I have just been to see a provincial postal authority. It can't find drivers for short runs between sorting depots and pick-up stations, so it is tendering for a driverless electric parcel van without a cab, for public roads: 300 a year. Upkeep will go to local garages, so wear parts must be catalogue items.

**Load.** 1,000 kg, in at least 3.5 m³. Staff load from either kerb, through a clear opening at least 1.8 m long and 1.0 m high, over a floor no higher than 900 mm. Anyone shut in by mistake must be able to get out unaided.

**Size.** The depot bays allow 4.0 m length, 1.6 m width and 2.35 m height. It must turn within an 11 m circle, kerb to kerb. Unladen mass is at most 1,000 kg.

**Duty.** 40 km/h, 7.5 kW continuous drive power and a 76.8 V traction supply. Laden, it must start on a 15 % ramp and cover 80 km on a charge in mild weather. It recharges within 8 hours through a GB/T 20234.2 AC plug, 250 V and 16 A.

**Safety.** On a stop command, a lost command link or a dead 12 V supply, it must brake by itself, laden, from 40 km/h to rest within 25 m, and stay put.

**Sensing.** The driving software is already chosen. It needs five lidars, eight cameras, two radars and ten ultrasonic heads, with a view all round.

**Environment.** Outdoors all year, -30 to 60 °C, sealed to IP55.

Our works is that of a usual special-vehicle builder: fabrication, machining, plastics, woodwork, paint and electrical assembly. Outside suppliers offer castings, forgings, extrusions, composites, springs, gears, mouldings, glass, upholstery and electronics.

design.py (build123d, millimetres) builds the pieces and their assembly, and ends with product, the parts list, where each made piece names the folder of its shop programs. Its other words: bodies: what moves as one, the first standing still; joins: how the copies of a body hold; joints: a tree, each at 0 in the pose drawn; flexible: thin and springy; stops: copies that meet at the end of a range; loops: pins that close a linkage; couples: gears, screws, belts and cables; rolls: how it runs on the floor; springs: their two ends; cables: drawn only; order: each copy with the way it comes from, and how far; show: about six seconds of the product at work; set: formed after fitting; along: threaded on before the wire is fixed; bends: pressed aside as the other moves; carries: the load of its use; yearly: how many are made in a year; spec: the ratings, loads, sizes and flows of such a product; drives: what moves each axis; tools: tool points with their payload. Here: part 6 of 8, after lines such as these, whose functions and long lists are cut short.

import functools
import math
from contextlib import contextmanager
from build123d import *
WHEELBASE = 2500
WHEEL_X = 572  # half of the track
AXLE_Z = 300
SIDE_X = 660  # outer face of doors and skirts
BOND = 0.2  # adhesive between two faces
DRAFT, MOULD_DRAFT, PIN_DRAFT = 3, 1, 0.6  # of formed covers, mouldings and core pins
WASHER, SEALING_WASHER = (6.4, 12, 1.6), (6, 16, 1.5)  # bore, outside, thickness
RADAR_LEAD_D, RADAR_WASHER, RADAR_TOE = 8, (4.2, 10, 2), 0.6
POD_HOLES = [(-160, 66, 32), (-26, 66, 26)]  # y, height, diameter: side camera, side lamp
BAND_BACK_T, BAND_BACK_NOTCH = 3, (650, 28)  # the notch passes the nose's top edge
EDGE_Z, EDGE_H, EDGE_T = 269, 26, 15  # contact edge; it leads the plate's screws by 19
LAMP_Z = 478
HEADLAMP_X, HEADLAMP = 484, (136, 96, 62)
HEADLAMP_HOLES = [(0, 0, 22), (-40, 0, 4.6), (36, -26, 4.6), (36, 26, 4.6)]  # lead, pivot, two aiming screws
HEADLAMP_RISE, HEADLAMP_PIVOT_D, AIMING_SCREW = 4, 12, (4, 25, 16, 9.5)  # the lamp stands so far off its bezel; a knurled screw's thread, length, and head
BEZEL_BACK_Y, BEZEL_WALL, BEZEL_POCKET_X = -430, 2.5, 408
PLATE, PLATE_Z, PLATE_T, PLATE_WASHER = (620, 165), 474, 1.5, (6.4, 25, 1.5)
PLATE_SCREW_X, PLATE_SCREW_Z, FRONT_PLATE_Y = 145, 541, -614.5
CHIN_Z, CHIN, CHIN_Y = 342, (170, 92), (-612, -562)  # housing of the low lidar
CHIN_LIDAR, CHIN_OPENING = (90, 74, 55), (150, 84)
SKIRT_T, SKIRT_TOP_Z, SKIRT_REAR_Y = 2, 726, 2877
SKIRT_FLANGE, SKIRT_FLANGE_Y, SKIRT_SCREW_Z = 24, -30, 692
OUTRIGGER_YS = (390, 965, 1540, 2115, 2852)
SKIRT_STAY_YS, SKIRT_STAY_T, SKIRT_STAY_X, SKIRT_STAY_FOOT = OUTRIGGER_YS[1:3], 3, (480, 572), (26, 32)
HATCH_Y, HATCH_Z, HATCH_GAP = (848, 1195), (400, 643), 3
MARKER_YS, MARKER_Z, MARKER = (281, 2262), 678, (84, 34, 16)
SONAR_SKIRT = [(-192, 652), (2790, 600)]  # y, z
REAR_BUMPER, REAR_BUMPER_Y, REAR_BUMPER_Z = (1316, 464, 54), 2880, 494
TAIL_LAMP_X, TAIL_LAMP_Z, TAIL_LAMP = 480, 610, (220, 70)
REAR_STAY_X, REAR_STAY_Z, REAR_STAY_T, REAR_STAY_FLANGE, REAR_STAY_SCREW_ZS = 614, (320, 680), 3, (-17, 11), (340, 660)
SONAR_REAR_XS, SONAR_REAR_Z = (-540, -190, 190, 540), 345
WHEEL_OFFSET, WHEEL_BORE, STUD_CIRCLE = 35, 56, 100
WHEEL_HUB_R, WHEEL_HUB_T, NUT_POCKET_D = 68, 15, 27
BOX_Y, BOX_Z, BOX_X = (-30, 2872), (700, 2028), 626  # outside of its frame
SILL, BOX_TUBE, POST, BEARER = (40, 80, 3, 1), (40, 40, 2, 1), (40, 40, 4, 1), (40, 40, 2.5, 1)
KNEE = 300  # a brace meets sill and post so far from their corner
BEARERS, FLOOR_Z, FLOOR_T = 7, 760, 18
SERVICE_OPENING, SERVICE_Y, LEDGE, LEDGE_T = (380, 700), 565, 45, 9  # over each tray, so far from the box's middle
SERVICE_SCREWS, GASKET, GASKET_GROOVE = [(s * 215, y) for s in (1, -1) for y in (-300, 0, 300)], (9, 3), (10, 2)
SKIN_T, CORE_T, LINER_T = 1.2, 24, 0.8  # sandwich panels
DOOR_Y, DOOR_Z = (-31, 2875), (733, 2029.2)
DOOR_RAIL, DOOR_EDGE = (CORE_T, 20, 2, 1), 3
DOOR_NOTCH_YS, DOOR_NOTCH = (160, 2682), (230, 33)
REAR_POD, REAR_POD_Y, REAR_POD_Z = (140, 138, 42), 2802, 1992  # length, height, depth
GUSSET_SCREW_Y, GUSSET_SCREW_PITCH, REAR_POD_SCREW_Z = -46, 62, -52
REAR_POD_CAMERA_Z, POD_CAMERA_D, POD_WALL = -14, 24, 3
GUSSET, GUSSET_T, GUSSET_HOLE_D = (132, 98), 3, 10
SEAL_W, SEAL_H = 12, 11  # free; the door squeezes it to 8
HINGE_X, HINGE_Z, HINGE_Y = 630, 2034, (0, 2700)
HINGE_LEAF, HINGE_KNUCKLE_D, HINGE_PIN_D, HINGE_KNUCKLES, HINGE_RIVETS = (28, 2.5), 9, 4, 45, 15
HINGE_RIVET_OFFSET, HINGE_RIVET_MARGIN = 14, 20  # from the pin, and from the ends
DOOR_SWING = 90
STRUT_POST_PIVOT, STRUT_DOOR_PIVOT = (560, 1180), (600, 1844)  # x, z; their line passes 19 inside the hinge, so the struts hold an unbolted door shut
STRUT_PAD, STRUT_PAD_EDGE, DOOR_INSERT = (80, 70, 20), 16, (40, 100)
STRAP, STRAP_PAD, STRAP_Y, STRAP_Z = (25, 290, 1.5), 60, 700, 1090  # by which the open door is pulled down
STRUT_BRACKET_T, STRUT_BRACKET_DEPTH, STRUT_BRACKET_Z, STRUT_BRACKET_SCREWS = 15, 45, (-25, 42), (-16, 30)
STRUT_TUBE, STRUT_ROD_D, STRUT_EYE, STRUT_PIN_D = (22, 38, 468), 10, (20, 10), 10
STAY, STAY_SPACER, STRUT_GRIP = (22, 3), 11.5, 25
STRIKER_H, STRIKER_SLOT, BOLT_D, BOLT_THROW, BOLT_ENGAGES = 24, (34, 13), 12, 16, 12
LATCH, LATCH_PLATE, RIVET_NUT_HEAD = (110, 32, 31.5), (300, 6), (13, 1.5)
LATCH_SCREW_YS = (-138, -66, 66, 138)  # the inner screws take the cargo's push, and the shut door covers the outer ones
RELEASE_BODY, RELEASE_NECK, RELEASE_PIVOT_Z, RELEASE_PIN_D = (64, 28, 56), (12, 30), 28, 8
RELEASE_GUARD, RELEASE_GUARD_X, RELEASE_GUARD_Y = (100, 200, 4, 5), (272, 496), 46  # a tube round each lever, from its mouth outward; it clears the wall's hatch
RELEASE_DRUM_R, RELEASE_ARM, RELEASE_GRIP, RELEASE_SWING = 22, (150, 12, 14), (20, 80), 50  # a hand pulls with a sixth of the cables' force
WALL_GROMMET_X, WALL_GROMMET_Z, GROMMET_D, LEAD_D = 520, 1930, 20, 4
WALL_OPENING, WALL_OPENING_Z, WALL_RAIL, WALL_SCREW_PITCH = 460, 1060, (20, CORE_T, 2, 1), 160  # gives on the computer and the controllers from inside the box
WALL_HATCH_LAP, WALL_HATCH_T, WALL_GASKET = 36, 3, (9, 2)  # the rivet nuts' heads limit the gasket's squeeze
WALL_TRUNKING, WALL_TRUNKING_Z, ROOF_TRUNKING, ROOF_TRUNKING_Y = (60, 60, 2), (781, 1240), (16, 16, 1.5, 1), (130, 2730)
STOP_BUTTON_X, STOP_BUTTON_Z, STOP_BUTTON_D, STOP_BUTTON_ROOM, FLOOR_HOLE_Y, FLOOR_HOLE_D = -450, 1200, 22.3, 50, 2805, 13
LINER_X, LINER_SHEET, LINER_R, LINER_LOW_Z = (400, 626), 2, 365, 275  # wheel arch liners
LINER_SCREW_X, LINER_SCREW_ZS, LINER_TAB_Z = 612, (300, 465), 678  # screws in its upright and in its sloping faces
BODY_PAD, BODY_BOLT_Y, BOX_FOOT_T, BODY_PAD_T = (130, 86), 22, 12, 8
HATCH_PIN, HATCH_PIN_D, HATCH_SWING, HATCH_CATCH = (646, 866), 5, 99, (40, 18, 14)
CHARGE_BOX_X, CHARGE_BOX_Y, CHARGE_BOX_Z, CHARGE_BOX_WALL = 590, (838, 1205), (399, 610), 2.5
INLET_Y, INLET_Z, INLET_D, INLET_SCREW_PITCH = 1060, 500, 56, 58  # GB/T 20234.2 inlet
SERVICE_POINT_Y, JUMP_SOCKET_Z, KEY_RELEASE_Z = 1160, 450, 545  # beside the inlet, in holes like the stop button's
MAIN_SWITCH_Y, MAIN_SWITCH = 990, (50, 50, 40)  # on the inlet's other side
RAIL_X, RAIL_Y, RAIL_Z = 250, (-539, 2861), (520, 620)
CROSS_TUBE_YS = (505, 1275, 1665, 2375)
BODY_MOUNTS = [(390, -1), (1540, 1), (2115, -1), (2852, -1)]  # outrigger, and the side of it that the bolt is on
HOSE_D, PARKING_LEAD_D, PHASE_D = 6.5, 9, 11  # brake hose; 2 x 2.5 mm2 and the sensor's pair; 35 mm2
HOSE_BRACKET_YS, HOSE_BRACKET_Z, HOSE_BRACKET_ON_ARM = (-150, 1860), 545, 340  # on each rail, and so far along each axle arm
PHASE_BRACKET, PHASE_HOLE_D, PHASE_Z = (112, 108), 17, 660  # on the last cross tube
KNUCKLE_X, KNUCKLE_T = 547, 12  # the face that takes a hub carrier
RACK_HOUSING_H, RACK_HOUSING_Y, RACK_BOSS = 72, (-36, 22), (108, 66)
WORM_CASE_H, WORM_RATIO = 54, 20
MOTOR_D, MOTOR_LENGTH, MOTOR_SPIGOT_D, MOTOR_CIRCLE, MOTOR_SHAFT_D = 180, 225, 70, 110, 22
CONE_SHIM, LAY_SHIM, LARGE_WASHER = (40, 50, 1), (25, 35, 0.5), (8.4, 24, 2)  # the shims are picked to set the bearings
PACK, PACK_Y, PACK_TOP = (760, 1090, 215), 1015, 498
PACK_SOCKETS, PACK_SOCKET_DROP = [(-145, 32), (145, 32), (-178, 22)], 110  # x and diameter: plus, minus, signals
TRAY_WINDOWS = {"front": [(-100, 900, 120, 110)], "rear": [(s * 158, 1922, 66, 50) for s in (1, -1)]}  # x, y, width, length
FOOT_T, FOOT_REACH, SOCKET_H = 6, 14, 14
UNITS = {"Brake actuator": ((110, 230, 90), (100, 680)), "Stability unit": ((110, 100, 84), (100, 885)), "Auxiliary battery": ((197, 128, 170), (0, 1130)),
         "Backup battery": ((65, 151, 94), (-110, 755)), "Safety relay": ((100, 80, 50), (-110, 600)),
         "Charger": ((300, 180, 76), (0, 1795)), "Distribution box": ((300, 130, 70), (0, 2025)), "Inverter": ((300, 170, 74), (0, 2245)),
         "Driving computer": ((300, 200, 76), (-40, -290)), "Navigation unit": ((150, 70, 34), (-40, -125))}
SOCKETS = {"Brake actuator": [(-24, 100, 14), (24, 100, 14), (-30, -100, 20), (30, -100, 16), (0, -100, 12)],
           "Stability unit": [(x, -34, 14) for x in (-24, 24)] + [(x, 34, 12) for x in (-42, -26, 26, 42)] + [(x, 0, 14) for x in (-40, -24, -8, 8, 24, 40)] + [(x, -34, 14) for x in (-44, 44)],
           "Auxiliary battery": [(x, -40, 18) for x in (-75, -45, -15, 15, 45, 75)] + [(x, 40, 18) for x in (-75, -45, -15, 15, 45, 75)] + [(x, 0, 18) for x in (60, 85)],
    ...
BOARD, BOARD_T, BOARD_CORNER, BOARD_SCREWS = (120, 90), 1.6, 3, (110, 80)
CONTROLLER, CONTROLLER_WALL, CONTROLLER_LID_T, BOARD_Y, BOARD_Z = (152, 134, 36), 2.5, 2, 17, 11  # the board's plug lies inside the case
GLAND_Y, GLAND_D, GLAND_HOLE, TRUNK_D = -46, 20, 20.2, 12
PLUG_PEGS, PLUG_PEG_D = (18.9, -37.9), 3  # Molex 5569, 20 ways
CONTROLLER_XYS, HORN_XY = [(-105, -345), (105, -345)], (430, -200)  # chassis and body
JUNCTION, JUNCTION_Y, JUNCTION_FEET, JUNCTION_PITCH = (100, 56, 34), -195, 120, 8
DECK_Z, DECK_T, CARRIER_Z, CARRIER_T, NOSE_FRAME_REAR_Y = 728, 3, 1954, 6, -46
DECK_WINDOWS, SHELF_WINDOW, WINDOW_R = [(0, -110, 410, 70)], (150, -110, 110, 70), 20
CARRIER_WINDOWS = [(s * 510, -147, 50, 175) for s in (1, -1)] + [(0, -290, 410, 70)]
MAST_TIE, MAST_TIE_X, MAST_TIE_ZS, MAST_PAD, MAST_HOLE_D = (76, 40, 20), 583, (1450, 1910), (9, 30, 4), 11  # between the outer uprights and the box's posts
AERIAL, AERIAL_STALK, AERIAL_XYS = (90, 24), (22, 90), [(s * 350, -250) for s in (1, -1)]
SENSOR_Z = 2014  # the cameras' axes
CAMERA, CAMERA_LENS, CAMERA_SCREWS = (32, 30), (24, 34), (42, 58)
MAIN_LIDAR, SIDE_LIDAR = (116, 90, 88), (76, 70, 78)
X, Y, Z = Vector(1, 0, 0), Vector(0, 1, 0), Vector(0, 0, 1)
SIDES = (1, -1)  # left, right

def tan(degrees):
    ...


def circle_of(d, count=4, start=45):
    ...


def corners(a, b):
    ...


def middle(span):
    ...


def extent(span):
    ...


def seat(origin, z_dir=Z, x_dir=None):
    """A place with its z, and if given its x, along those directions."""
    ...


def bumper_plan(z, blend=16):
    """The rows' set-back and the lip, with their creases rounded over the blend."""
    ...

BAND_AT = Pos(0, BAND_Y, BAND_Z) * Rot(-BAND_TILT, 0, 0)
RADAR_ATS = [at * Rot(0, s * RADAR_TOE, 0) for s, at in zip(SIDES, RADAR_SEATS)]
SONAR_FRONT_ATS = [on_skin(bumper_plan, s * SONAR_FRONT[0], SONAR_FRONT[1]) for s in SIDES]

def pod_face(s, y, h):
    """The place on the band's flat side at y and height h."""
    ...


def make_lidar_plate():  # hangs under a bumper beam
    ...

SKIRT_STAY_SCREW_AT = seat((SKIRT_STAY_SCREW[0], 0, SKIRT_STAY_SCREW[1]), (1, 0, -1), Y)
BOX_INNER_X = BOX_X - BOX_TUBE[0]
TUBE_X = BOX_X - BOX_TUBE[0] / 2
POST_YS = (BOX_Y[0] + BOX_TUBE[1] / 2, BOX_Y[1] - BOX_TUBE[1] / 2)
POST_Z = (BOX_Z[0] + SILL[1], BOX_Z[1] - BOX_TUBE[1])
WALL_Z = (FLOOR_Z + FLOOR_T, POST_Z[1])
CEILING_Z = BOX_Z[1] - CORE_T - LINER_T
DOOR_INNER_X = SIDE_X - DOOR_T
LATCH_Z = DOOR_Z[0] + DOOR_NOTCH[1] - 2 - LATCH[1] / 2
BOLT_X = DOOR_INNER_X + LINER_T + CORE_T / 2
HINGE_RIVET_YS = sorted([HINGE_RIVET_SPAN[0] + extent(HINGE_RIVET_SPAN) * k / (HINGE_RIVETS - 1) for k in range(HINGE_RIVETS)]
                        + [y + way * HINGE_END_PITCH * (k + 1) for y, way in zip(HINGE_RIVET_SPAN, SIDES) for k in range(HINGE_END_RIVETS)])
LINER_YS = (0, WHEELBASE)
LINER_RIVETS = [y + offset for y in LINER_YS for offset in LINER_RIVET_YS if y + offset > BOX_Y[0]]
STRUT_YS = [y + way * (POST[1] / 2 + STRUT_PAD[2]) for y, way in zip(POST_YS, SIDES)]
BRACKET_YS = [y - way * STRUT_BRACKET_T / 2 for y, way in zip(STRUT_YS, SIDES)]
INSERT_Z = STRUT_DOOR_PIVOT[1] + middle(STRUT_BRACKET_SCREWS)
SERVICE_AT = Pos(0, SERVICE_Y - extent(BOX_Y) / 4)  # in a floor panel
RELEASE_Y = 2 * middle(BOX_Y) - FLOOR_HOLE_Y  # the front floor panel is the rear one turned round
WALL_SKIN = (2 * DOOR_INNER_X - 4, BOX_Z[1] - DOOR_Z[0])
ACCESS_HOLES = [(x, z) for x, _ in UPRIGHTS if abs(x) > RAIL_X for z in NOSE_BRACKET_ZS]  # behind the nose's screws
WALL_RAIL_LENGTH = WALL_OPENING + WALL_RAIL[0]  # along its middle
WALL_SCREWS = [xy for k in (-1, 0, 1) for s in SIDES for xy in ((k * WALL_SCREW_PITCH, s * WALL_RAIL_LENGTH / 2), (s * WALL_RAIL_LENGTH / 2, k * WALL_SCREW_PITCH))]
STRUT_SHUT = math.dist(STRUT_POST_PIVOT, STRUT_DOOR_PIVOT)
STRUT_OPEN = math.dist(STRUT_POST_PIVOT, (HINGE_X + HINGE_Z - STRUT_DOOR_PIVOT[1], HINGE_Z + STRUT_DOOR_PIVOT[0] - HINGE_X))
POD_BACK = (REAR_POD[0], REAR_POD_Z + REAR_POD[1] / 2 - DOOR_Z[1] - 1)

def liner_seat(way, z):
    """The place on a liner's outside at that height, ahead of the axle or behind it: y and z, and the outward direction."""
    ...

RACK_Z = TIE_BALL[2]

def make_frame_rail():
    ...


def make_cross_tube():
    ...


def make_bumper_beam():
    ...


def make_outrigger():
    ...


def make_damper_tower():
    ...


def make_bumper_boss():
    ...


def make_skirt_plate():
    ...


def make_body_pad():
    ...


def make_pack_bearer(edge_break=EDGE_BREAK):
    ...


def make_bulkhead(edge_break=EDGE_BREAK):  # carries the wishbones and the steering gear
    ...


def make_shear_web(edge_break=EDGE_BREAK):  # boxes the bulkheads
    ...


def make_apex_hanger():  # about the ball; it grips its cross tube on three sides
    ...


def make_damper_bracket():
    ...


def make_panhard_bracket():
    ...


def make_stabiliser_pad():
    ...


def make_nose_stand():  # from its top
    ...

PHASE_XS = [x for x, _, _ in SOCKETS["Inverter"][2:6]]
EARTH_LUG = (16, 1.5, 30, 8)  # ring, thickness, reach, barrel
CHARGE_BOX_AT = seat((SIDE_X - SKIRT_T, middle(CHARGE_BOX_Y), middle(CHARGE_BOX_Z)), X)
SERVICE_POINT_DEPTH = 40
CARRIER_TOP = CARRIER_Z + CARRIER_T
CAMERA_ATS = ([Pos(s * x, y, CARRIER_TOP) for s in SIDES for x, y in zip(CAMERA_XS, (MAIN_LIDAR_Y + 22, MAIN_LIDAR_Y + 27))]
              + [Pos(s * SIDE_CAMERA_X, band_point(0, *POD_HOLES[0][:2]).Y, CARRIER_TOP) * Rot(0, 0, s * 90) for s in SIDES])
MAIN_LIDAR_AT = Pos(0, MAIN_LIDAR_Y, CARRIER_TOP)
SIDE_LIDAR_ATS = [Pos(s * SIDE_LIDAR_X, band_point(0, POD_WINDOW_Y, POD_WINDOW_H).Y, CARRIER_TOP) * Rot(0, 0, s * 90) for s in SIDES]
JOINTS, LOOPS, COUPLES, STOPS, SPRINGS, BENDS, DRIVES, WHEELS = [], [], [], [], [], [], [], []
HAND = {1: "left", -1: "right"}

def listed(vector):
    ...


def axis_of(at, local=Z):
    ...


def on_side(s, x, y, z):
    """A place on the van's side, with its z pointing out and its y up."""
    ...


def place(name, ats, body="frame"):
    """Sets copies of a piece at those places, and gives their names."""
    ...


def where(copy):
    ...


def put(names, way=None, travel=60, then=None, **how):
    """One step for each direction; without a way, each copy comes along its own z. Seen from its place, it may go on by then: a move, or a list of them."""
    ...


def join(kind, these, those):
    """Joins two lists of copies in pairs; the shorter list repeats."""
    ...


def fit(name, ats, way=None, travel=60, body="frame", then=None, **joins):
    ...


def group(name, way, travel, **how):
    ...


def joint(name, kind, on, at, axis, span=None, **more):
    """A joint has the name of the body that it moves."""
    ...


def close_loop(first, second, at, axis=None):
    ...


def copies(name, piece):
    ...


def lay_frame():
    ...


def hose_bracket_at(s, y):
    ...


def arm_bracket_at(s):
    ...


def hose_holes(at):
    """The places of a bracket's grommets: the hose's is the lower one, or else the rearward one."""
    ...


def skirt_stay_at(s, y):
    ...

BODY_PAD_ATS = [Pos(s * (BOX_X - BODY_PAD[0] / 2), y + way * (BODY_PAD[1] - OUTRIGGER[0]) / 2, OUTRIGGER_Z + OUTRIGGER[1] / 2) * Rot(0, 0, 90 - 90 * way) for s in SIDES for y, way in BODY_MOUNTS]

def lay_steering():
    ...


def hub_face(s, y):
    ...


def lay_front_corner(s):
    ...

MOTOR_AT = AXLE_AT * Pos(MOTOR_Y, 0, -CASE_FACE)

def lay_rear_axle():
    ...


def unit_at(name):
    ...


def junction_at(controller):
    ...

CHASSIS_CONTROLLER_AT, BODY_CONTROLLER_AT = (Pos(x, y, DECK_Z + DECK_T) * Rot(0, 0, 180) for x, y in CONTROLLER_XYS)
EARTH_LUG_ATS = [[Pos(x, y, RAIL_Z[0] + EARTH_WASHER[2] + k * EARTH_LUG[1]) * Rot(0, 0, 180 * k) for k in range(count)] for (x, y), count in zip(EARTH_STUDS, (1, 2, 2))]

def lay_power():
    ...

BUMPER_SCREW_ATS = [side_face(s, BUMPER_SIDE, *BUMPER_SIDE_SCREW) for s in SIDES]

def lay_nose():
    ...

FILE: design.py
# ---------------------------------------------------------------- cargo box
def lay_box_frame():
    rail_z = BOX_Z[1] - BOX_TUBE[1] / 2
    sills = [fit(f"{HAND[s].title()} sill", seat((s * TUBE_X, BOX_Y[0], BOX_Z[0] + SILL[1] / 2), Y), Z)[0] for s in SIDES]
    bearers = fit("Floor bearer", [seat((-BOX_INNER_X, POST_YS[0] + extent(POST_YS) * k / (BEARERS - 1), FLOOR_Z - BEARER[1] / 2), X) for k in range(BEARERS)], Z, 100)
    posts = [copy for name, y in zip(("Front corner post", "Corner post"), POST_YS) for copy in fit(name, [Pos(s * TUBE_X, y, POST_Z[0]) for s in SIDES], weld=sills)]
    knees = [seat((s * TUBE_X, y + way * (POST[1] / 2 + KNEE), POST_Z[0]), (0, -way, 1), (0, way, 1)) for y, way in zip(POST_YS, SIDES) for s in SIDES]
    join("weld", fit("Knee brace", knees, Z, weld=sills), posts)
    rails = [fit(f"{HAND[s].title()} cant rail", seat((s * TUBE_X, BOX_Y[0], rail_z), Y), Z)[0] for s in SIDES]
    bows = fit("Roof bow", [seat((-BOX_INNER_X, y, rail_z), X) for y in POST_YS], Z)
    join("weld", posts, rails)
    for sill, rail in zip(sills, rails):
        join("weld", bearers, [sill])
        join("weld", bows, [rail])
    fit("Box foot", [at * Pos(0, 0, BODY_PAD_T) for at in BODY_PAD_ATS], -Z, weld=[sill for sill in sills for _ in BODY_MOUNTS])
    fit("Strut pad", [seat((s * (STRUT_POST_PIVOT[0] - STRUT_PAD_EDGE + STRUT_PAD[0] / 2), y - way * STRUT_PAD[2], STRUT_POST_PIVOT[1]), Y * way, X * s) for y, way in zip(STRUT_YS, SIDES) for s in SIDES], weld=posts)
    y, z = POST_YS[1] - BOX_TUBE[1] / 2 - GUSSET[0] / 2, POST_Z[1] - GUSSET[1] / 2
    for s, rail, post in zip(SIDES, rails, posts[2:]):
        gusset = fit("Pod gusset", seat((s * (BOX_X - GUSSET_T / 2) - GUSSET_T / 2, y, z), X), X * s, weld=[rail, post])
        fit("Gusset grommet", on_side(s, BOX_X, REAR_POD_Y, REAR_POD_Z + REAR_POD_CAMERA_Z), snap=gusset)
    return sills, bearers, posts, rails, bows


WALL_HATCH_AT = seat((0, BOX_Y[0] + CORE_T + LINER_T, WALL_OPENING_Z), Y)


def lay_wall_rails(skin):
    half = WALL_RAIL_LENGTH / 2
    return [fit("Wall rail", WALL_HATCH_AT * Rot(0, 0, 90 * k) * seat((-half, half, -LINER_T - CORE_T / 2), X, Y), Y, glue=skin)[0] for k in range(4)]


def lay_wall_hatch(rails, liner):
    join("glue", rails, liner)
    for k, rail in enumerate(rails):
        fit("Rivet nut", [WALL_HATCH_AT * Rot(0, 0, 90 * k) * Pos(n * WALL_SCREW_PITCH, WALL_RAIL_LENGTH / 2) for n in (-1, 0, 1)], crimp=[rail])
    fit("Wall gasket", WALL_HATCH_AT, glue=liner)
    fit("Wall hatch", WALL_HATCH_AT * Pos(0, 0, RIVET_NUT_HEAD[1]))
    fit("Wall screw", [WALL_HATCH_AT * Pos(x, y, RIVET_NUT_HEAD[1] + WALL_HATCH_T) for x, y in WALL_SCREWS])


def lay_wall(end, y, way, posts):
    """A sandwich panel: its skin lies on the posts, its core and liner between them."""
    def layer(depth, z):
        return seat((0, y - way * depth, z), Y * way, -X * way)
    with group(f"{end.lower()} wall", Y * way, 100):
        skin = fit(f"{end} wall skin", layer(0, BOX_Z[1] - WALL_SKIN[1] / 2), glue=posts)
        core = fit(f"{end} wall core", layer(CORE_T, middle(WALL_Z)), -Y * way, glue=skin)
        rails = lay_wall_rails(skin) if way < 0 else []
        liner = fit(f"{end} wall liner", layer(CORE_T + LINER_T, middle(WALL_Z)), -Y * way, glue=core)
        face = y + way * SKIN_T
        if way < 0:
            fit("Wall grommet", [seat((s * WALL_GROMMET_X, face, WALL_GROMMET_Z), -Y) for s in SIDES], snap=skin)
            fit("Wall plug", [seat((x, y + CORE_T + LINER_T, z), Y) for x, z in ACCESS_HOLES], snap=skin)
            lay_wall_hatch(rails, liner)
        else:
            fit("Stop button", seat((STOP_BUTTON_X, face, STOP_BUTTON_Z), Y))
            fit("Stop button nut", seat((STOP_BUTTON_X, y, STOP_BUTTON_Z), -Y))
            fit("Wall trunking", Pos(STOP_BUTTON_X, y - CORE_T - LINER_T, WALL_TRUNKING_Z[0]), -Y, glue=liner)


def lay_rear_pod(s):
    at = on_side(s, BOX_X, REAR_POD_Y, REAR_POD_Z)
    with group(f"{HAND[s]} rear pod", X * s, 80):
        pod = fit("Rear pod", at)
        fit("Pod camera", at * Pos(0, REAR_POD_CAMERA_Z, REAR_POD[2] - 2), glue=pod)
    fit("Tapping screw", [at * seat((s * (GUSSET_SCREW_Y + k * GUSSET_SCREW_PITCH), REAR_POD_SCREW_Z, -GUSSET_T), -Z) for k in (0, 1)])
    return pod


def lay_latch(s, y, bolt, sill):
    at, tip = on_side(s, BOX_X, y, LATCH_Z), Vector(s * BOLT_X, y, DOOR_Z[0] + DOOR_NOTCH[1] + BOLT_ENGAGES)
    holes = [at * Pos(offset, 0) for offset in LATCH_SCREW_YS]
    fit("Rivet nut", holes, crimp=[sill])
    latch = place("Door latch", at) + place("Latch bolt", seat(tip, Z, X * s), bolt)
    put(latch, X * s)
    fit("Latch screw", [hole * Pos(0, 0, LATCH_PLATE[1]) for hole in holes])
    joint(bolt, "slide", "frame", tip, Z, [-BOLT_THROW, 0])
    DRIVES.append({"joint": bolt, "by": latch, "rated": 60, "peak": 100, "speed": 30})  # the motor draws the bolt, and a spring in the latch shoots it
    return latch[1]


def lay_door(s, sill, rail):
    side, out = HAND[s], X * s
    door, struts = f"{side} door", {}

    def layer(x, t):
        return seat((s * (x + t / 2) - t / 2, 0, 0), X)
    fit("Door seal", layer(BOX_X, SEAL_H), out, glue=[sill, rail])
    hinge_at, leaf_top = seat((s * HINGE_X, middle(HINGE_Y), HINGE_Z), -Y * s, out), DOOR_Z[1] + HINGE_LEAF[1]
    bolts = {f"{side} {end} door bolt": -BOLT_THROW for end in ("front", "rear")}
    slammed = {lay_latch(s, y, bolt, sill): [0, 0, -BOLT_THROW] for y, bolt in zip(DOOR_NOTCH_YS, bolts)}
    with group(door, out, 300, aside=slammed):
        skin = fit(f"{side.title()} door skin", Pos(s * SIDE_X, 0, 0), body=door)
        top = fit("Door top rail", seat((s * BOLT_X, DOOR_Y[0] + DOOR_EDGE, DOOR_Z[1] - DOOR_RAIL[1] / 2), Y), -out, body=door, glue=skin)
        bottom = fit("Door bottom rail", seat((s * BOLT_X, DOOR_NOTCH_YS[0] + DOOR_NOTCH[0] / 2, DOOR_Z[0] + DOOR_RAIL[1] / 2), Y), -out, body=door, glue=skin)
        core = fit("Door core", layer(DOOR_INNER_X + LINER_T, CORE_T), -out, body=door, glue=skin)
        strikers = fit("Door striker", [seat((s * BOLT_X, y, DOOR_Z[0] + DOOR_NOTCH[1] + STRIKER_H / 2), Y) for y in DOOR_NOTCH_YS], -out, body=door, glue=skin)
        inserts = fit("Door insert", [on_side(-s, SKIN_T - SIDE_X, y, INSERT_Z) for y in BRACKET_YS], body=door, glue=skin)
        liner = fit("Door liner", layer(DOOR_INNER_X, LINER_T), -out, body=door, glue=core)
        join("glue", strikers + inserts + top + bottom, liner)
        fit("Pull strap", on_side(-s, -DOOR_INNER_X, STRAP_Y, STRAP_Z), body=door, glue=liner)
        brackets = [seat((s * STRUT_DOOR_PIVOT[0], y, STRUT_DOOR_PIVOT[1]), -Y * s, out) for y in BRACKET_YS]
        fit("Strut bracket", brackets, -out, body=door)
        fit("Bracket screw", [seat((s * (DOOR_INNER_X - STRUT_BRACKET_DEPTH), y, STRUT_DOOR_PIVOT[1] + z), -out) for y in BRACKET_YS for z in STRUT_BRACKET_SCREWS], body=door)
        put(place("Hinge roof leaf", hinge_at) + place("Hinge door leaf", hinge_at, door), Z)
        fit("Short rivet", [Pos(s * BOLT_X, y, leaf_top) for y in HINGE_RIVET_YS], body=door, stake=top)
    fit("Long rivet", [Pos(s * (HINGE_X - HINGE_RIVET_OFFSET), y, leaf_top) for y in HINGE_RIVET_YS], stake=[rail])
    joint(door, "hinge", "frame", hinge_at.position, -Y * s, [0, DOOR_SWING], after=bolts)
    for end, y, way in zip(("front", "rear"), STRUT_YS, SIDES):
        barrel, piston, link, inward = f"{side} {end} strut", f"{side} {end} strut rod", f"{side} {end} stay", Y * way
        top, foot = (Vector(s * x, y, z) for x, z in (STRUT_DOOR_PIVOT, STRUT_POST_PIVOT))
        down, ends, eye = (foot - top).normalized(), ((top, door), (foot, "frame")), inward * (STRUT_EYE[1] / 2 + 0.1)
        kind = "Locking strut" if end == "front" else "Gas strut"
        strut = struts[end] = place(f"{kind} tube", seat(top + eye, down), barrel) + place(f"{kind} rod", seat(top + eye, down), piston)
        put(strut, inward, then=-out * 200)
        for point, body in ends:
            fit("Stay spacer", seat(point + inward * (STRUT_EYE[1] + 0.2), inward), body=body, then=-out * 200)
        flat = inward * (STRUT_GRIP - 0.2 - STAY[1] / 2)
        stay = fit("Door stay", seat(top + flat - inward * STAY[1] / 2, inward, down), body=link, then=-out * 200)
        pins = [fit("Strut pin", seat(point, inward), body=body, then=-out * 200) for point, body in ends]
        joint(barrel, "hinge", door, top + eye, Y * s, [-1, 115])
        joint(piston, "slide", barrel, top + eye, down, [-5, round(STRUT_OPEN - STRUT_SHUT + 5)])
        joint(link, "hinge", door, top + flat, Y * s, [-1, 115])
        close_loop(piston, "frame", foot + eye, Y)
        LOOPS.append({"between": [link, "frame"], "type": "slot", "at": listed(foot + flat), "axis": listed(Y), "along": listed(down)})
    next(j for j in JOINTS if j["name"] == door)["holds_by"] = struts["front"]  # the gas in both struts holds the open door against its stays, and the front one locks
    STOPS.append({"joint": door, "at": DOOR_SWING, "between": stay + pins[1]})


def release_at(s):
    """On the bottom of its guard, with the lever toward the van's middle."""
    return Pos(-s * STOP_BUTTON_X, RELEASE_Y, FLOOR_Z + FLOOR_T + RELEASE_GUARD[2]) * Rot(0, 0, 90 - 90 * s)


def lay_release(s, panel):
    name, at = f"{HAND[s]} release", release_at(s)
    pivot = at * Pos(0, 0, RELEASE_PIVOT_Z)
    guard_at = seat((s * RELEASE_GUARD_X[0], RELEASE_GUARD_Y, FLOOR_Z + FLOOR_T + RELEASE_GUARD[1] / 2), X * s, Y * s)
    fit(f"{HAND[s].title()} release guard", guard_at, Z, glue=panel)
    release = place("Release body", at) + place("Release lever", pivot, name)
    put(release, Z, 40, -X * s * 300)
    fit("Release nut", at * seat((0, 0, -FLOOR_T - RELEASE_GUARD[2]), -Z))
    joint(name, "hinge", "frame", pivot.position, axis_of(pivot, Y), [0, RELEASE_SWING])
    STOPS.extend({"joint": name, "at": end, "between": release} for end in (0, RELEASE_SWING))


def lay_floor(bearers):
    for end, quarter, turn, under in (("front", 1, 180, bearers[:4]), ("rear", 3, 0, bearers[3:])):
        half = Pos(0, BOX_Y[0] + extent(BOX_Y) * quarter / 4, FLOOR_Z) * Rot(0, 0, turn)
        at = half * SERVICE_AT
        with group(f"{end} floor", Y, 40, then=[Z * 40, Y * extent(BOX_Y)]):
            panel = fit("Floor panel", half, glue=under)  # the sealant that fills its seams is not drawn
            fit("Tee nut", [at * seat((x, y, 0), -Z) for x, y in SERVICE_SCREWS], travel=15, press=panel)
            fit("Service gasket", at * Pos(0, 0, LEDGE_T - GASKET_GROOVE[1]), glue=panel)
            fit("Service hatch", at)
            fit("Hatch screw", [at * Pos(x, y, FLOOR_T) for x, y in SERVICE_SCREWS])
            if end == "front":
                for s in SIDES:
                    lay_release(s, panel)
            else:
                fit("Floor grommet", Pos(STOP_BUTTON_X, FLOOR_HOLE_Y, FLOOR_Z + FLOOR_T), snap=panel)
                fit("Floor plug", Pos(-STOP_BUTTON_X, FLOOR_HOLE_Y, FLOOR_Z + FLOOR_T), snap=panel)


def lay_box():
    with group("cargo box", Y, 60, then=Z * 1500):
        sills, bearers, posts, rails, bows = lay_box_frame()
        pods = [lay_rear_pod(s) for s in SIDES]
        with group("roof", Z, 100):
            skin = fit("Roof skin", Pos(0, middle(BOX_Y), BOX_Z[1]), glue=rails + bows)
            core = fit("Roof core", Pos(0, middle(BOX_Y), BOX_Z[1] - CORE_T), -Z, glue=skin)
            liner = fit("Roof liner", Pos(0, middle(BOX_Y), CEILING_Z), -Z, glue=core)
            fit("Roof trunking", [seat((s * WALL_GROMMET_X, ROOF_TRUNKING_Y[0], CEILING_Z - ROOF_TRUNKING[1] / 2), Y) for s in SIDES], -Z, glue=liner)
        for s, pod in zip(SIDES, pods):
            fit("Pod back", where(pod[0]) * Pos(0, (REAR_POD[1] - POD_BACK[1]) / 2, -BAND_BACK_T), -X * s, glue=pod)
        lay_wall("Front", BOX_Y[0], -1, posts[:2])
    fit("Body bolt", [at * Pos(0, BODY_BOLT_Y, BODY_PAD_T + BOX_FOOT_T) for at in BODY_PAD_ATS], travel=100)
    fit("Lock nut", [at * seat((0, BODY_BOLT_Y, 0), -Z) for at in BODY_PAD_ATS], travel=25)
    ties = [seat((s * TUBE_X, BOX_Y[0] + POST[1], z), Y) for z in MAST_TIE_ZS for s in SIDES]
    fit("Mast washer", ties)
    fit("Mast screw", [at * Pos(0, 0, LARGE_WASHER[2]) for at in ties], travel=90)
    lay_floor(bearers)
    for s, sill, rail in zip(SIDES, sills, rails):
        lay_door(s, sill, rail)
    lay_wall("Rear", BOX_Y[1], 1, posts[2:])


# ---------------------------------------------------------------- covers and wheels
def lay_charge_port(skirt_copy):
    hatch, (pin_x, pin_y), inside = "charge hatch", HATCH_PIN, SIDE_X - SKIRT_T
    with group("charge port", -X, 150):
        box = fit("Charge box", CHARGE_BOX_AT, glue=skirt_copy)
        inlet_at = on_side(1, CHARGE_BOX_X + CHARGE_BOX_WALL, INLET_Y, INLET_Z)
        fit("Charge inlet", inlet_at, travel=120)
        fit("Tapping screw", [inlet_at * Pos(x, y, 4) for x, y in corners(INLET_SCREW_PITCH, INLET_SCREW_PITCH)], travel=100)
        points = [on_side(1, CHARGE_BOX_X + CHARGE_BOX_WALL, SERVICE_POINT_Y, z) for z in (JUMP_SOCKET_Z, KEY_RELEASE_Z)]
        fit("Jump socket", points[0], travel=120)
        put(place("Key release body", points[1]) + place("Key release plug", points[1], "key release"), X, 120)
        fit("Panel nut", [at * seat((0, 0, -CHARGE_BOX_WALL), -Z) for at in points])
        switch_at = on_side(1, CHARGE_BOX_X, MAIN_SWITCH_Y, INLET_Z)
        fit("Main switch", switch_at, -X)
        fit("Panel nut", switch_at * Pos(0, 0, CHARGE_BOX_WALL), travel=120)
        ceiling = on_side(1, inside, HATCH_Y[1] - 25, CHARGE_BOX_Z[1] - CHARGE_BOX_WALL) * Rot(-MOULD_DRAFT, 0, 0)
        catch = fit("Hatch catch", ceiling * Pos(0, -HATCH_CATCH[1] / 2, -HATCH_CATCH[2] - HATCH_CATCH[1] * tan(MOULD_DRAFT)), glue=box)
        with group(hatch, X, 60):
            flap = fit("Charge hatch", on_side(1, inside, middle(HATCH_Y), middle(HATCH_Z)), body=hatch)
            fit("Hatch hinge", Pos(pin_x, pin_y, 0), -X, body=hatch, weld=flap)
        fit("Hatch pin", Pos(pin_x, pin_y, CHARGE_BOX_Z[0]), Z, 260, glue=box)
    joint(hatch, "hinge", "frame", (pin_x, pin_y, middle(HATCH_Z)), -Z, [0, HATCH_SWING], holds_by=catch + flap)
    joint("key release", "hinge", "frame", points[1].position, X)


def on_liner(s, y, way, z):
    point, out = liner_seat(way, z)
    return seat(point + Vector(s * LINER_SCREW_X, y, 0), out, X * s)


def lay_skirts():
    sloping = [(y, way) for y in LINER_YS for way in (-1, 1)]
    upright = sloping[1:]  # the first one lies behind the bumper
    for s in SIDES:
        fit("Wheel liner", [on_side(s, middle(LINER_X), y, BOX_Z[0]) for y in LINER_YS], travel=300)
        fit("Liner rivet", [seat((s * TUBE_X, y, BOX_Z[0] - LINER_SHEET), -Z) for y in LINER_RIVETS], travel=20, then=X * s * 200, stake=[f"{HAND[s].title()} sill-1"])
        tabs = [on_liner(s, *face, LINER_TAB_Z) for face in sloping]
        with group(f"{HAND[s]} skirt", X * s, 150):
            panel = fit(f"{HAND[s].title()} skirt", Pos(s * SIDE_X, 0, 0))
            fit("Side marker", [on_side(s, SIDE_X, y, MARKER_Z) for y in MARKER_YS], glue=panel)
            fit("Ultrasonic sensor", [on_side(s, SIDE_X, y, z) for y, z in SONAR_SKIRT], glue=panel)
            fit("Liner bracket", [on_liner(s, *face, middle(LINER_SCREW_ZS)) for face in upright], -X * s, glue=panel)
            fit("Liner tab", tabs, -X * s, glue=panel)
            if s > 0:
                lay_charge_port(panel)
        fit("Cover screw", [on_side(s, SIDE_X, y, SKIRT_SCREW_Z) for y in OUTRIGGER_YS] + [skirt_stay_at(s, y) * SKIRT_STAY_SCREW_AT for y in SKIRT_STAY_YS])
        screws = tabs + [on_liner(s, *face, z) for face in upright for z in LINER_SCREW_ZS]
        fit("Tapping screw", [at * seat((0, 0, -LINER_SHEET), -Z) for at in screws], travel=20)


def lay_number_plate(y, way):
    at = seat((0, y, PLATE_Z), Y * way, -X * way)
    fit("Number plate", at)
    holes = [at * Pos(s * PLATE_SCREW_X, PLATE_SCREW_Z - PLATE_Z, PLATE_T) for s in SIDES]
    fit("Plate washer", holes)
    fit("Plate screw", [hole * Pos(0, 0, PLATE_WASHER[2]) for hole in holes])


def lay_bumpers():
    with group("front bumper", -Y, 500):
        bumper = fit("Front bumper", Pos())
        for s in SIDES:
            lamp_at = seat((s * HEADLAMP_X, BEZEL_BACK_Y - BEZEL_WALL, LAMP_Z), -Y, X * s)
            bezel = fit(f"{HAND[s].title()} lamp bezel", Pos(), Y, 450, glue=bumper)
            pivot, *aimers = [lamp_at * Pos(x, y) for x, y, _ in HEADLAMP_HOLES[1:]]
            behind = seat((0, 0, -BEZEL_WALL), -Z)
            fit("Aiming spring", aimers, travel=200)
            fit("Headlamp", lamp_at * Pos(0, 0, HEADLAMP_RISE), travel=200)
            fit("Lamp washer", pivot * behind)
            fit("Tapping screw", pivot * behind * Pos(0, 0, RADAR_WASHER[2] - 0.2))
            fit("Aiming screw", [at * behind for at in aimers])
            fit(f"{HAND[s].title()} lamp surround", Pos(), -Y, 250, glue=bezel)
        fit("Chin housing", Pos(), -Y, 100, glue=bumper)
        fit("Ultrasonic sensor", SONAR_FRONT_ATS, glue=bumper)
        fit("Contact edge", Pos(), -Y, 350, glue=bumper)
    fit("Bumper screw", BUMPER_SCREW_ATS)
    fit("Sealing washer", [seat((s * PLATE_SCREW_X, FRONT_PLATE_Y + SEALING_WASHER[2], PLATE_SCREW_Z), -Y) for s in SIDES])
    lay_number_plate(FRONT_PLATE_Y, -1)
    face = REAR_BUMPER_Y + REAR_BUMPER[2]
    with group("rear bumper", Y, 150):
        bumper = fit("Rear bumper", seat((0, REAR_BUMPER_Y, REAR_BUMPER_Z), Y, -X))
        fit("Tail lamp", [seat((s * TAIL_LAMP_X, face, TAIL_LAMP_Z), Y) for s in SIDES], glue=bumper)
        fit("Ultrasonic sensor", [seat((x, face, SONAR_REAR_Z), Y) for x in SONAR_REAR_XS], glue=bumper)
    fit("Cover screw", [seat((s * REAR_STAY_X, face, z), Y) for s in SIDES for z in REAR_STAY_SCREW_ZS])
    lay_number_plate(face, 1)


def lay_wheels():
    for s, y, body in WHEELS:
        at = seat((s * WHEEL_X, y, AXLE_Z), X * s)
        with group(body, X * s, 250):
            rim = place("Alloy wheel", at, body)
            put(rim + place("Tyre", at, body), X * s)
            fit("Hub cap", hub_face(s, y), body=body, press=rim)
        fit("Wheel nut", [at * Pos(x, y, WHEEL_OFFSET + WHEEL_HUB_T) for x, y in circle_of(STUD_CIRCLE)], body=body)


lay_frame()
lay_steering()
lay_front_corner(1)
lay_front_corner(-1)
lay_rear_axle()
lay_power()
lay_nose()
lay_box()
lay_skirts()
lay_bumpers()
lay_wheels()


# ================================================================ cables and brake hoses
CABLES = []
ORANGE, SHEATH, POWER, EARTH, HOSE = "#f07818 plastic", "black rubber", "#b8281e plastic", "#9ab820 plastic", "stainless steel"
LOOM_Z = 700  # between the outriggers and the floor bearers; the ties that hold the loom to them are not drawn
LOOM_X, LOOM_PITCH = 292, 7  # the lanes outside each rail
HOSE_BELLY_Z = 262  # of the front loops, which are long enough for full lock at full droop
WINDOW_Y = DECK_WINDOWS[0][1]
pins_taken = {}

def cable(d, finish, *points, bend=4):
    """Straight runs with bends whose radius is so many diameters. A point is fast to the frame, or to the body that is named after it."""
    bodies = [p[3] if len(tuple(p)) > 3 else "frame" for p in points]
    spots = [Vector(*tuple(p)[:3]) for p in points]
    runs = [b - a for a, b in zip(spots, spots[1:])]
    through = [[bodies[0], listed(spots[0]), listed(runs[0].normalized())]]
    for k, (before, after) in enumerate(zip(runs, runs[1:]), 1):
        lead = min(bend * d * tan(before.get_angle(after) / 2) + 1, before.length * (0.95 if k == 1 else 0.49), after.length * (0.95 if k == len(runs) - 1 else 0.49))
        through += [[bodies[k], listed(spots[k] + way * lead * sign), listed(way)] for way, sign in ((before.normalized(), -1), (after.normalized(), 1))]
    CABLES.append({"d": d, "finish": finish, "through": through + [[bodies[-1], listed(spots[-1]), listed(runs[-1].normalized())]]})


def socket(name, k, z):
    """The way up from a unit's socket to the height z."""
    top = (unit_at(name) * Pos(*SOCKETS[name][k][:2], UNITS[name][0][2] + SOCKET_H)).position
    return [top, Vector(top.X, top.Y, z)]


def pin(at, y, z):
    """The way from the next free outlet of a controller's junction, out to y and on to the height z."""
    k = pins_taken[at.position.X] = pins_taken.get(at.position.X, -1) + 1
    start = (junction_at(at) * Pos(JUNCTION_PITCH * (4.5 - k % 10), JUNCTION[1] / 2, JUNCTION_PITCH * (2 + k // 10))).position
    y += JUNCTION_PITCH * (k // 10)
    return [start, Vector(start.X, y, start.Z), Vector(start.X, y, z)]


def across(way, x=None, y=None, z=None):
    """A way that goes on, one coordinate after the other."""
    for k, value in enumerate((x, y, z)):
        if value is not None:
            way = way + [Vector(*[value if i == k else v for i, v in enumerate(tuple(way[-1])[:3])])]
    return way


def lay_traction_cables():
    rear, level, (lane, window, *_) = PACK_Y + PACK[1] / 2 + 30, PACK_TOP - PACK_SOCKET_DROP, TRAY_WINDOWS["rear"][0]
    for k, (x, _) in enumerate(PACK_SOCKETS[:2]):
        rise = (math.copysign(lane, x), window - 8)  # outside the sweep of the axle's arms
        cable(PHASE_D, ORANGE, (x, rear, level), (x, rear + 60, level), (*rise, level), (*rise, 665), *socket("Distribution box", k, 665)[::-1])
        cable(PHASE_D, ORANGE, *socket("Distribution box", k + 2, LOOM_Z), *socket("Inverter", k, LOOM_Z)[::-1])
    for k, (d, finish) in enumerate([(PHASE_D, ORANGE)] * 3 + [(HOSE_D, SHEATH)]):  # they hang free in an S from their bracket to the motor's glands
        x, box = 20 * k - 228, (MOTOR_AT * Pos(-42, MOTOR_D / 2 + 14)).position
        cable(d, finish, *socket("Inverter", k + 2, PHASE_Z), (PHASE_XS[k], CROSS_TUBE_YS[3] + 90, PHASE_Z), (x, WHEELBASE + 65, box.Z, "rear axle"), (x, box.Y, box.Z, "rear axle"), bend=round(55 / d))
    inlet = CHARGE_BOX_X + CHARGE_BOX_WALL - 45
    cable(10, ORANGE, *across(across(socket("Charger", 0, 660), x=450, z=570), y=INLET_Y, z=INLET_Z), (inlet, INLET_Y, INLET_Z))
    cable(10, ORANGE, *socket("Charger", 1, 655), *socket("Distribution box", 4, 655)[::-1])


def lay_service_cables():
    def feed(k):
        return across(socket("Auxiliary battery", k, 745), y=1030) + [Vector(SOCKETS["Auxiliary battery"][k][0], 990, LOOM_Z)]
    for finish, source, k in ((POWER, 2, 6), (SHEATH, 4, 7)):
        end = socket("Auxiliary battery", k, 745)
        cable(10, finish, *across(socket("Charger", source, LOOM_Z), y=1340), (end[0].X, 1280, 745), *end[::-1])
    for k, controller in enumerate((CHASSIS_CONTROLLER_AT, BODY_CONTROLLER_AT)):
        cable(4, POWER, *across(feed(k), y=60), *pin(controller, WINDOW_Y, LOOM_Z)[::-1])
        stripped, inlet = (controller * Pos(0, GLAND_Y, BOARD_Z + 17)).position, junction_at(controller).position + Z * (JUNCTION[2] + SOCKET_H)
        cable(TRUNK_D, SHEATH, *across([stripped], z=860), *across([inlet], z=860)[::-1])
        cores = [(controller * Pos(0, y, BOARD_Z + BOARD_T + 5)).position for y in (GLAND_Y, BOARD_Y + PLUG_PEGS[1])]
        cable(3, SHEATH, stripped, *cores, bend=3)  # inside the case the trunk's cores fan out flat, into a Mini-Fit plug in the board's socket
    cable(8, POWER, *feed(2), (-15, 420, LOOM_Z), (147, 233, LOOM_Z), (147, 233, STEER_PLUG_Z))
    cable(8, SHEATH, *across(socket("Auxiliary battery", 8, 745), y=1030), (-4, 990, LOOM_Z), (-4, 430, LOOM_Z), (147, 249, LOOM_Z), (147, 249, STEER_PLUG_Z))
    cable(8, POWER, *feed(3), (15, 640, LOOM_Z), *socket("Brake actuator", 2, LOOM_Z)[::-1])
    cable(6, POWER, *feed(4), (45, 940, LOOM_Z), *socket("Stability unit", 8, LOOM_Z)[::-1])
    cable(8, POWER, *feed(5), (75, 950, LOOM_Z), (150, 900, LOOM_Z), *down_from_computer(17, 150)[::-1])
    cable(4, POWER, *socket("Auxiliary battery", 10, 745), (-122, 1030, 745), (-122, 990, 710), *socket("Backup battery", 2, 710)[::-1])
    cable(6, POWER, *socket("Backup battery", 1, 670), *socket("Stability unit", 12, 670)[::-1])
    cable(4, POWER, *socket("Backup battery", 0, 660), *socket("Safety relay", 5, 660)[::-1])
    back = CHARGE_BOX_X + CHARGE_BOX_WALL - SERVICE_POINT_DEPTH
    cable(8, POWER, *across(socket("Auxiliary battery", 11, 745), x=450), (450, SERVICE_POINT_Y, JUMP_SOCKET_Z), (back, SERVICE_POINT_Y, JUMP_SOCKET_Z))
    switch = CHARGE_BOX_X - MAIN_SWITCH[2]
    for k, s in enumerate(SIDES):  # each battery's plus goes to the main switch, and comes back to its fuses
        y, lane = MAIN_SWITCH_Y + s * 12, 400 + 20 * k
        cable(11, POWER, *across(socket("Auxiliary battery", 12 + k, 750), x=200, y=y + 60), (lane, y + 60, 700), (lane, y + 20, INLET_Z + 12), (switch - 50, y, INLET_Z + 12), (switch, y, INLET_Z + 12))
        cable(6, POWER, *across(socket("Backup battery", 3 + k, 715), x=lane, z=INLET_Z - 12), (lane, y, INLET_Z - 12), (switch, y, INLET_Z - 12))


def lay_earth_leads():
    def rising(stud, k, x, z):
        start = (EARTH_LUG_ATS[stud][k] * Pos(EARTH_LUG[2], 0, EARTH_LUG[3] / 2)).position
        return across([start], x=x, z=z)
    cable(5, EARTH, *rising(0, 0, 60, 645), *socket("Charger", 5, 645)[::-1])
    cable(6, EARTH, *rising(1, 0, 100, LOOM_Z), *socket("Inverter", 7, LOOM_Z)[::-1])
    (x, y, *_), level = TRAY_WINDOWS["rear"][1], PACK_TOP - 70
    cable(6, EARTH, *rising(1, 1, -80, 590), (x - 5, y + 10, 590), (x - 5, y + 10, level), (-230, 1800, level), (-230, PACK_Y + PACK[1] / 2, level))
    bearer_y = POST_YS[0] + extent(POST_YS) * 4 / (BEARERS - 1)
    cable(6, EARTH, *rising(2, 0, 40, 620), (40, bearer_y, 670), (40, bearer_y, FLOOR_Z - BEARER[1]))
    cable(6, SHEATH, *rising(2, 1, -100, LOOM_Z), (15, 1340, LOOM_Z), (15, 1280, 745), *socket("Auxiliary battery", 9, 745)[::-1])


def lay_release_cables():
    """Each release draws two bolts by two Bowden cables: a lever inside the box for each door, and the locking handle for the side that it is on."""
    back = CHARGE_BOX_X + CHARGE_BOX_WALL - SERVICE_POINT_DEPTH
    x, low, level, under, lane = BOX_X + 7, LATCH_Z - LATCH[1] / 2, 710, 672, 375
    for way, notch_y in zip((-1, 1), DOOR_NOTCH_YS):
        key_y, y = SERVICE_POINT_Y + way * 4, notch_y + 28
        cable(4, SHEATH, (back, key_y, KEY_RELEASE_Z), (470, key_y, KEY_RELEASE_Z), (lane, key_y + way * 90, level),
              (lane, y - 90 * way, level), (lane, y, under), (x, y, under), (x, y, low), bend=10)
        for s in SIDES:  # these stay above the wheel liners until they are past them
            start, y = release_at(s).position - Z * RELEASE_NECK[1] + Y * way * 2, notch_y + 34
            cable(4, SHEATH, *across([start], z=level), (s * 420, y, level), (s * 540, y, under), (s * x, y, under), (s * x, y, low), bend=10)


def lay_control_cables():
    def leaving(z=LOOM_Z):
        return pin(CHASSIS_CONTROLLER_AT, WINDOW_Y, z)

    def rearward(x, y):
        return leaving() + [Vector(x, 60, LOOM_Z), Vector(x, y, LOOM_Z)]
    cable(4, SHEATH, *leaving(900), (160, WINDOW_Y, 900), *down_from_computer(16, 160)[-2::-1])
    cable(4, SHEATH, *rearward(-90, 120), (169, 241, LOOM_Z), (169, 241, STEER_PLUG_Z))
    for x, name, k in ((-97, "Brake actuator", 3), (-104, "Stability unit", 9), (-140, "Charger", 3), (-147, "Distribution box", 5), (-154, "Inverter", 6)):
        end = socket(name, k, LOOM_Z)
        cable(4, SHEATH, *rearward(x, end[0].Y - 60), *end[::-1])
    (x, _), level, window = PACK_SOCKETS[2], PACK_TOP - PACK_SOCKET_DROP, TRAY_WINDOWS["rear"][0][1]
    cable(4, SHEATH, *rearward(x, window), (x, window, level), (x, PACK_Y + PACK[1] / 2 + 30, level))
    cable(4, SHEATH, *rearward(-111, 500), *socket("Safety relay", 1, LOOM_Z)[::-1])


def lay_stop_loop():
    """Stop button and contact edge report to the safety relay, which is wired straight to the contactor and to both brake units."""
    front, back = bumper_plan(EDGE_Z)[0][1], BOX_Y[1] + SKIN_T - 47
    cable(4, SHEATH, *socket("Safety relay", 0, LOOM_Z), (-186, 480, LOOM_Z), (-186, -400, LOOM_Z), (-100, -510, LOOM_Z), (-100, -510, EDGE_Z), (0, -560, EDGE_Z), (0, front - BOND, EDGE_Z))
    cable(LEAD_D, SHEATH, (STOP_BUTTON_X, back, STOP_BUTTON_Z), (STOP_BUTTON_X, FLOOR_HOLE_Y, STOP_BUTTON_Z), (STOP_BUTTON_X, FLOOR_HOLE_Y, LOOM_Z), (-165, 2700, LOOM_Z), (-165, 700, LOOM_Z),
          *socket("Safety relay", 4, LOOM_Z)[::-1])
    cable(4, SHEATH, *socket("Safety relay", 6, 690), (-132, 720, 690), (-132, 1990, 690), *socket("Distribution box", 6, 690)[::-1])
    cable(4, SHEATH, *socket("Safety relay", 3, 680), *socket("Brake actuator", 4, 680)[::-1])
    cable(4, SHEATH, *socket("Safety relay", 2, 688), (-20, 800, 688), *socket("Stability unit", 13, 688)[::-1])


def lay_brake_lines():
    """Hose and lead hang free in a loop from a bracket on the rail: in front to the caliper, and at the rear to a bracket on the axle's arm."""
    for k in (0, 1):
        cable(HOSE_D, HOSE, *socket("Brake actuator", k, 660), *socket("Stability unit", k, 660)[::-1])

    def down_through(s, y, n, k, z):
        hole = hose_holes(hose_bracket_at(s, y))[n].position
        return across(socket("Stability unit", k, z), x=s * (LOOM_X + 9 * n), y=hole.Y), hole
    for s, front, rear in ((1, (5, 11), (4, 10)), (-1, (2, 6), (3, 7))):
        knuckle, wishbone, port_y = f"{HAND[s]} knuckle", f"{HAND[s]} lower wishbone", -106
        for n, (finish, front_d, rear_d) in enumerate(((HOSE, HOSE_D, HOSE_D), (SHEATH, LEAD_D, PARKING_LEAD_D))):
            z, belly = AXLE_Z + 14 * n - 7, HOSE_BELLY_Z + 14 * n
            way, hole = down_through(s, HOSE_BRACKET_YS[0], n, front[n], LOOM_Z + 8)
            cable(front_d, finish, *way, (hole.X, hole.Y, belly, wishbone), (s * 395, hole.Y + 15, belly, wishbone), (s * 460, port_y, z, knuckle), (s * (KNUCKLE_X - 30), port_y, z, knuckle), bend=45 / front_d)
            way, hole = down_through(s, HOSE_BRACKET_YS[1], n, rear[n], LOOM_Z - 8)
            arm = hose_holes(arm_bracket_at(s))[n]
            before, after = ((*(arm.position + axis_of(arm) * reach), "rear axle") for reach in (-75, 200))
            cable(rear_d, finish, *way, (hole.X, hole.Y, before[2] - 10), before, after, (s * 300, WHEELBASE + port_y, z, "rear axle"), (s * (KNUCKLE_X - 54), WHEELBASE + port_y, z, "rear axle"), bend=45 / rear_d)


def down_from_computer(k, x):
    """From the computer, through the windows in shelf and deck."""
    return socket("Driving computer", k, 1230) + [Vector(x, WINDOW_Y, 1230), Vector(x, WINDOW_Y, LOOM_Z)]


def lay_sensor_cables():
    def rising(k, x, y):
        z = 1905 - 5 * abs(k - 7)
        return socket("Driving computer", k, z) + [Vector(x, y, z)]
    camera, lidar_socket = Pos(0, CAMERA[1] + 6, SENSOR_Z - CARRIER_TOP), Pos(0, SIDE_LIDAR[1] + 14, SIDE_LIDAR[2] / 2)
    ends = [(k, at * camera) for k, at in zip((9, 10, 7, 6, 11, 5), CAMERA_ATS)] + [(8, MAIN_LIDAR_AT * Pos(0, MAIN_LIDAR[1] + 14, MAIN_LIDAR[2] / 2))]
    for k, at in ends + [(k, at * lidar_socket) for k, at in zip((12, 4), SIDE_LIDAR_ATS)]:
        end = at.position
        x, y = (math.copysign(CARRIER_WINDOWS[0][0], end.X), end.Y) if abs(end.X) > RAIL_X else (end.X, CARRIER_WINDOWS[2][1])
        cable(4, SHEATH, *rising(k, x, y), (x, y, end.Z), end)
    for s, k, radar_k, radar in zip(SIDES, (13, 3), (0, 1), RADAR_ATS):
        x, z, duct = s * WALL_GROMMET_X, REAR_POD_Z + REAR_POD_CAMERA_Z, CEILING_Z - ROOF_TRUNKING[1] / 2
        cable(LEAD_D, SHEATH, *rising(k, x, -110), (x, -110, WALL_GROMMET_Z), (x, 30, WALL_GROMMET_Z), (x, 100, duct), (x, REAR_POD_Y - 40, duct), (x + s * 40, REAR_POD_Y, z), (s * (BOX_X + REAR_POD[2] - 32), REAR_POD_Y, z))
        behind = (radar * Pos(0, 0, -60)).position
        cable(4, SHEATH, radar.position, behind, (behind.X, behind.Y, 1250), *socket("Driving computer", radar_k, 1250)[::-1])
    cable(4, SHEATH, *socket("Driving computer", 2, 1220), *socket("Navigation unit", 0, 1220)[::-1])
    for k, (s, (x, y)) in enumerate(zip(SIDES, AERIAL_XYS), 1):
        start, window = Vector(x - s * 30, y, CARRIER_TOP + AERIAL_STALK[1]), Vector(s * 160, CARRIER_WINDOWS[2][1], SENSOR_Z - 20)
        cable(4, SHEATH, *across([start], z=window.Z), *across([window], z=1800), *socket("Navigation unit", k, 1700)[::-1])
    depth = CHIN_LIDAR[2] + 14
    cable(4, SHEATH, *across(down_from_computer(14, 130), y=-500), (0, -500, CHIN_Z + 100), (0, -500, CHIN_Z), (0, CHIN_Y[0] - 1 + depth, CHIN_Z))
    cable(4, SHEATH, *across(down_from_computer(15, 170), y=2700), (60, 2760, LOOM_Z), (60, 2845, 500), (0, 2845, 420), (0, 2845, CHIN_Z), (0, REAR_BUMPER_Y + REAR_BUMPER[2] + 2 - depth, CHIN_Z))


def lay_body_cables():
    def leaving(z=LOOM_Z):
        return pin(BODY_CONTROLLER_AT, WINDOW_Y, z)

    def along_side(s, lane, y):
        x = s * (LOOM_X + (lane + 2) * LOOM_PITCH)
        return leaving() + [Vector(s * 150, 20, LOOM_Z), Vector(x, 80, LOOM_Z), Vector(x, y, LOOM_Z)]
    cable(4, SHEATH, *leaving(1000), (-176, -440, 1000), (-176, -440, 1230), *socket("Driving computer", 18, 1230)[::-1])
    cable(4, SHEATH, *leaving(810), (*HORN_XY, 810), (*HORN_XY, DECK_Z + DECK_T + 42))
    lamp_back, sonar_back = (REAR_BUMPER_Y + REAR_BUMPER[2] - depth for depth in (26, 24))
    for s, front_sonar in zip(SIDES, SONAR_FRONT_ATS):
        x = s * HEADLAMP_X
        cable(4, SHEATH, *leaving(), (s * 190, -400, LOOM_Z), (s * 340, -400, LOOM_Z - 40), (x, -400, LAMP_Z + 90), (x, -400, LAMP_Z), (x, BEZEL_BACK_Y - BEZEL_WALL - HEADLAMP_RISE, LAMP_Z))
        lamp, x = (BAND_AT * pod_face(s, *POD_HOLES[1][:2]) * Pos(0, 0, -12)).position, s * CARRIER_WINDOWS[0][0]
        cable(3, SHEATH, *across(leaving(830), x=x), (x, lamp.Y - 6, 830), (x, lamp.Y - 6, lamp.Z), lamp)
        for lane, y in zip((5, 1), DOOR_NOTCH_YS):  # to the door bolt, and on to the marker lamp
            x, low = s * (BOX_X + 7), LATCH_Z - LATCH[1] / 2
            cable(4, SHEATH, *along_side(s, lane, y + 40), (s * 450, y + 40, 688), (x, y + 40, 688), (x, y + 40, low))
        for y, notch_y, lane_x in zip(MARKER_YS, DOOR_NOTCH_YS, (None, LOOM_X + 6 * LOOM_PITCH)):
            way = [(s * lane_x, notch_y + 50, 688), (s * lane_x, y, LOOM_Z), (s * 420, y, MARKER_Z)] if lane_x else [(s * 600, notch_y + 50, MARKER_Z), (s * 600, y, MARKER_Z)]
            x, low = s * (BOX_X + 7), LATCH_Z - LATCH[1] / 2
            cable(3, SHEATH, (x, notch_y + 50, low), (x, notch_y + 50, way[0][2]), *way, (s * (SIDE_X - 14), y, MARKER_Z))
        x = s * TAIL_LAMP_X
        cable(4, SHEATH, *along_side(s, 0, 2780), (x, 2888, LOOM_Z), (x, 2888, TAIL_LAMP_Z), (x, lamp_back, TAIL_LAMP_Z))
        # One chain of ultrasonic sensors on each side: bumper, both ends of the skirt, rear bumper.
        head, behind = ((front_sonar * Pos(0, 0, -depth)).position for depth in (24, 60))
        (front_y, front_z), (rear_y, rear_z), x, lane = *SONAR_SKIRT, s * (SIDE_X - 19), s * (LOOM_X + 5 * LOOM_PITCH)
        cable(3, SHEATH, *leaving(), (s * 200, -440, LOOM_Z), behind, head)
        cable(3, SHEATH, head, behind, (s * 560, -330, 680), (s * 560, front_y - 30, 710), (x, front_y - 3, 710), (x, front_y - 3, front_z + 9.5))
        cable(3, SHEATH, (x, front_y + 3, front_z + 9.5), (x, front_y + 3, 690), (lane, front_y + 3, 690), (lane, 2740, 690), (s * 450, rear_y - 3, 660), (x, rear_y - 3, 660), (x, rear_y - 3, rear_z + 9.5))
        outer, inner = s * SONAR_REAR_XS[3], s * SONAR_REAR_XS[2]
        cable(3, SHEATH, (x, rear_y + 3, rear_z + 9.5), (x, rear_y + 3, 640), (s * 575, 2810, 610), (s * 575, 2892, 560), (outer + s * 3, 2892, SONAR_REAR_Z), (outer + s * 3, sonar_back, SONAR_REAR_Z))
        cable(3, SHEATH, *[(x, y, SONAR_REAR_Z) for x, y in ((outer - s * 3, sonar_back), (outer - s * 3, 2892), (inner, 2892), (inner, sonar_back))])


STEER_PLUG_Z = RACK_Z + RACK_HOUSING_H / 2 + WORM_CASE_H / 2 + 54
lay_traction_cables()
lay_service_cables()
lay_earth_leads()
lay_release_cables()
lay_control_cables()
lay_stop_loop()
lay_brake_lines()
lay_sensor_cables()
lay_body_cables()


if __name__ == "__main__":
    assembly = Compound(children=[
        *copies("Frame rail", make_frame_rail()),  # Frame rail
        *copies("Cross tube", make_cross_tube()),  # Cross tube
        *copies("Bumper beam", make_bumper_beam()),  # Bumper beam
        *copies("Bumper boss", make_bumper_boss()),  # Bumper boss
        *copies("Outrigger", make_outrigger()),  # Outrigger
        *copies("Damper tower", make_damper_tower()),  # Damper tower
        *copies("Pack bearer", make_pack_bearer()),  # Pack bearer
        *copies("Bulkhead", make_bulkhead()),  # Bulkhead
        *copies("Skirt plate", make_skirt_plate()),  # Skirt plate
        *copies("Body pad", make_body_pad()),  # Body pad
        *copies("Damper bracket", make_damper_bracket()),  # Damper bracket
        *copies("Shear web", make_shear_web()),  # Shear web
        *copies("Apex hanger", make_apex_hanger()),  # Apex hanger
        *copies("Panhard bracket", make_panhard_bracket()),  # Panhard bracket
        *copies("Stabiliser pad", make_stabiliser_pad()),  # Stabiliser pad
        *copies("Nose stand", make_nose_stand()),  # Nose stand
        *copies("Lidar plate", make_lidar_plate()),  # Lidar plate
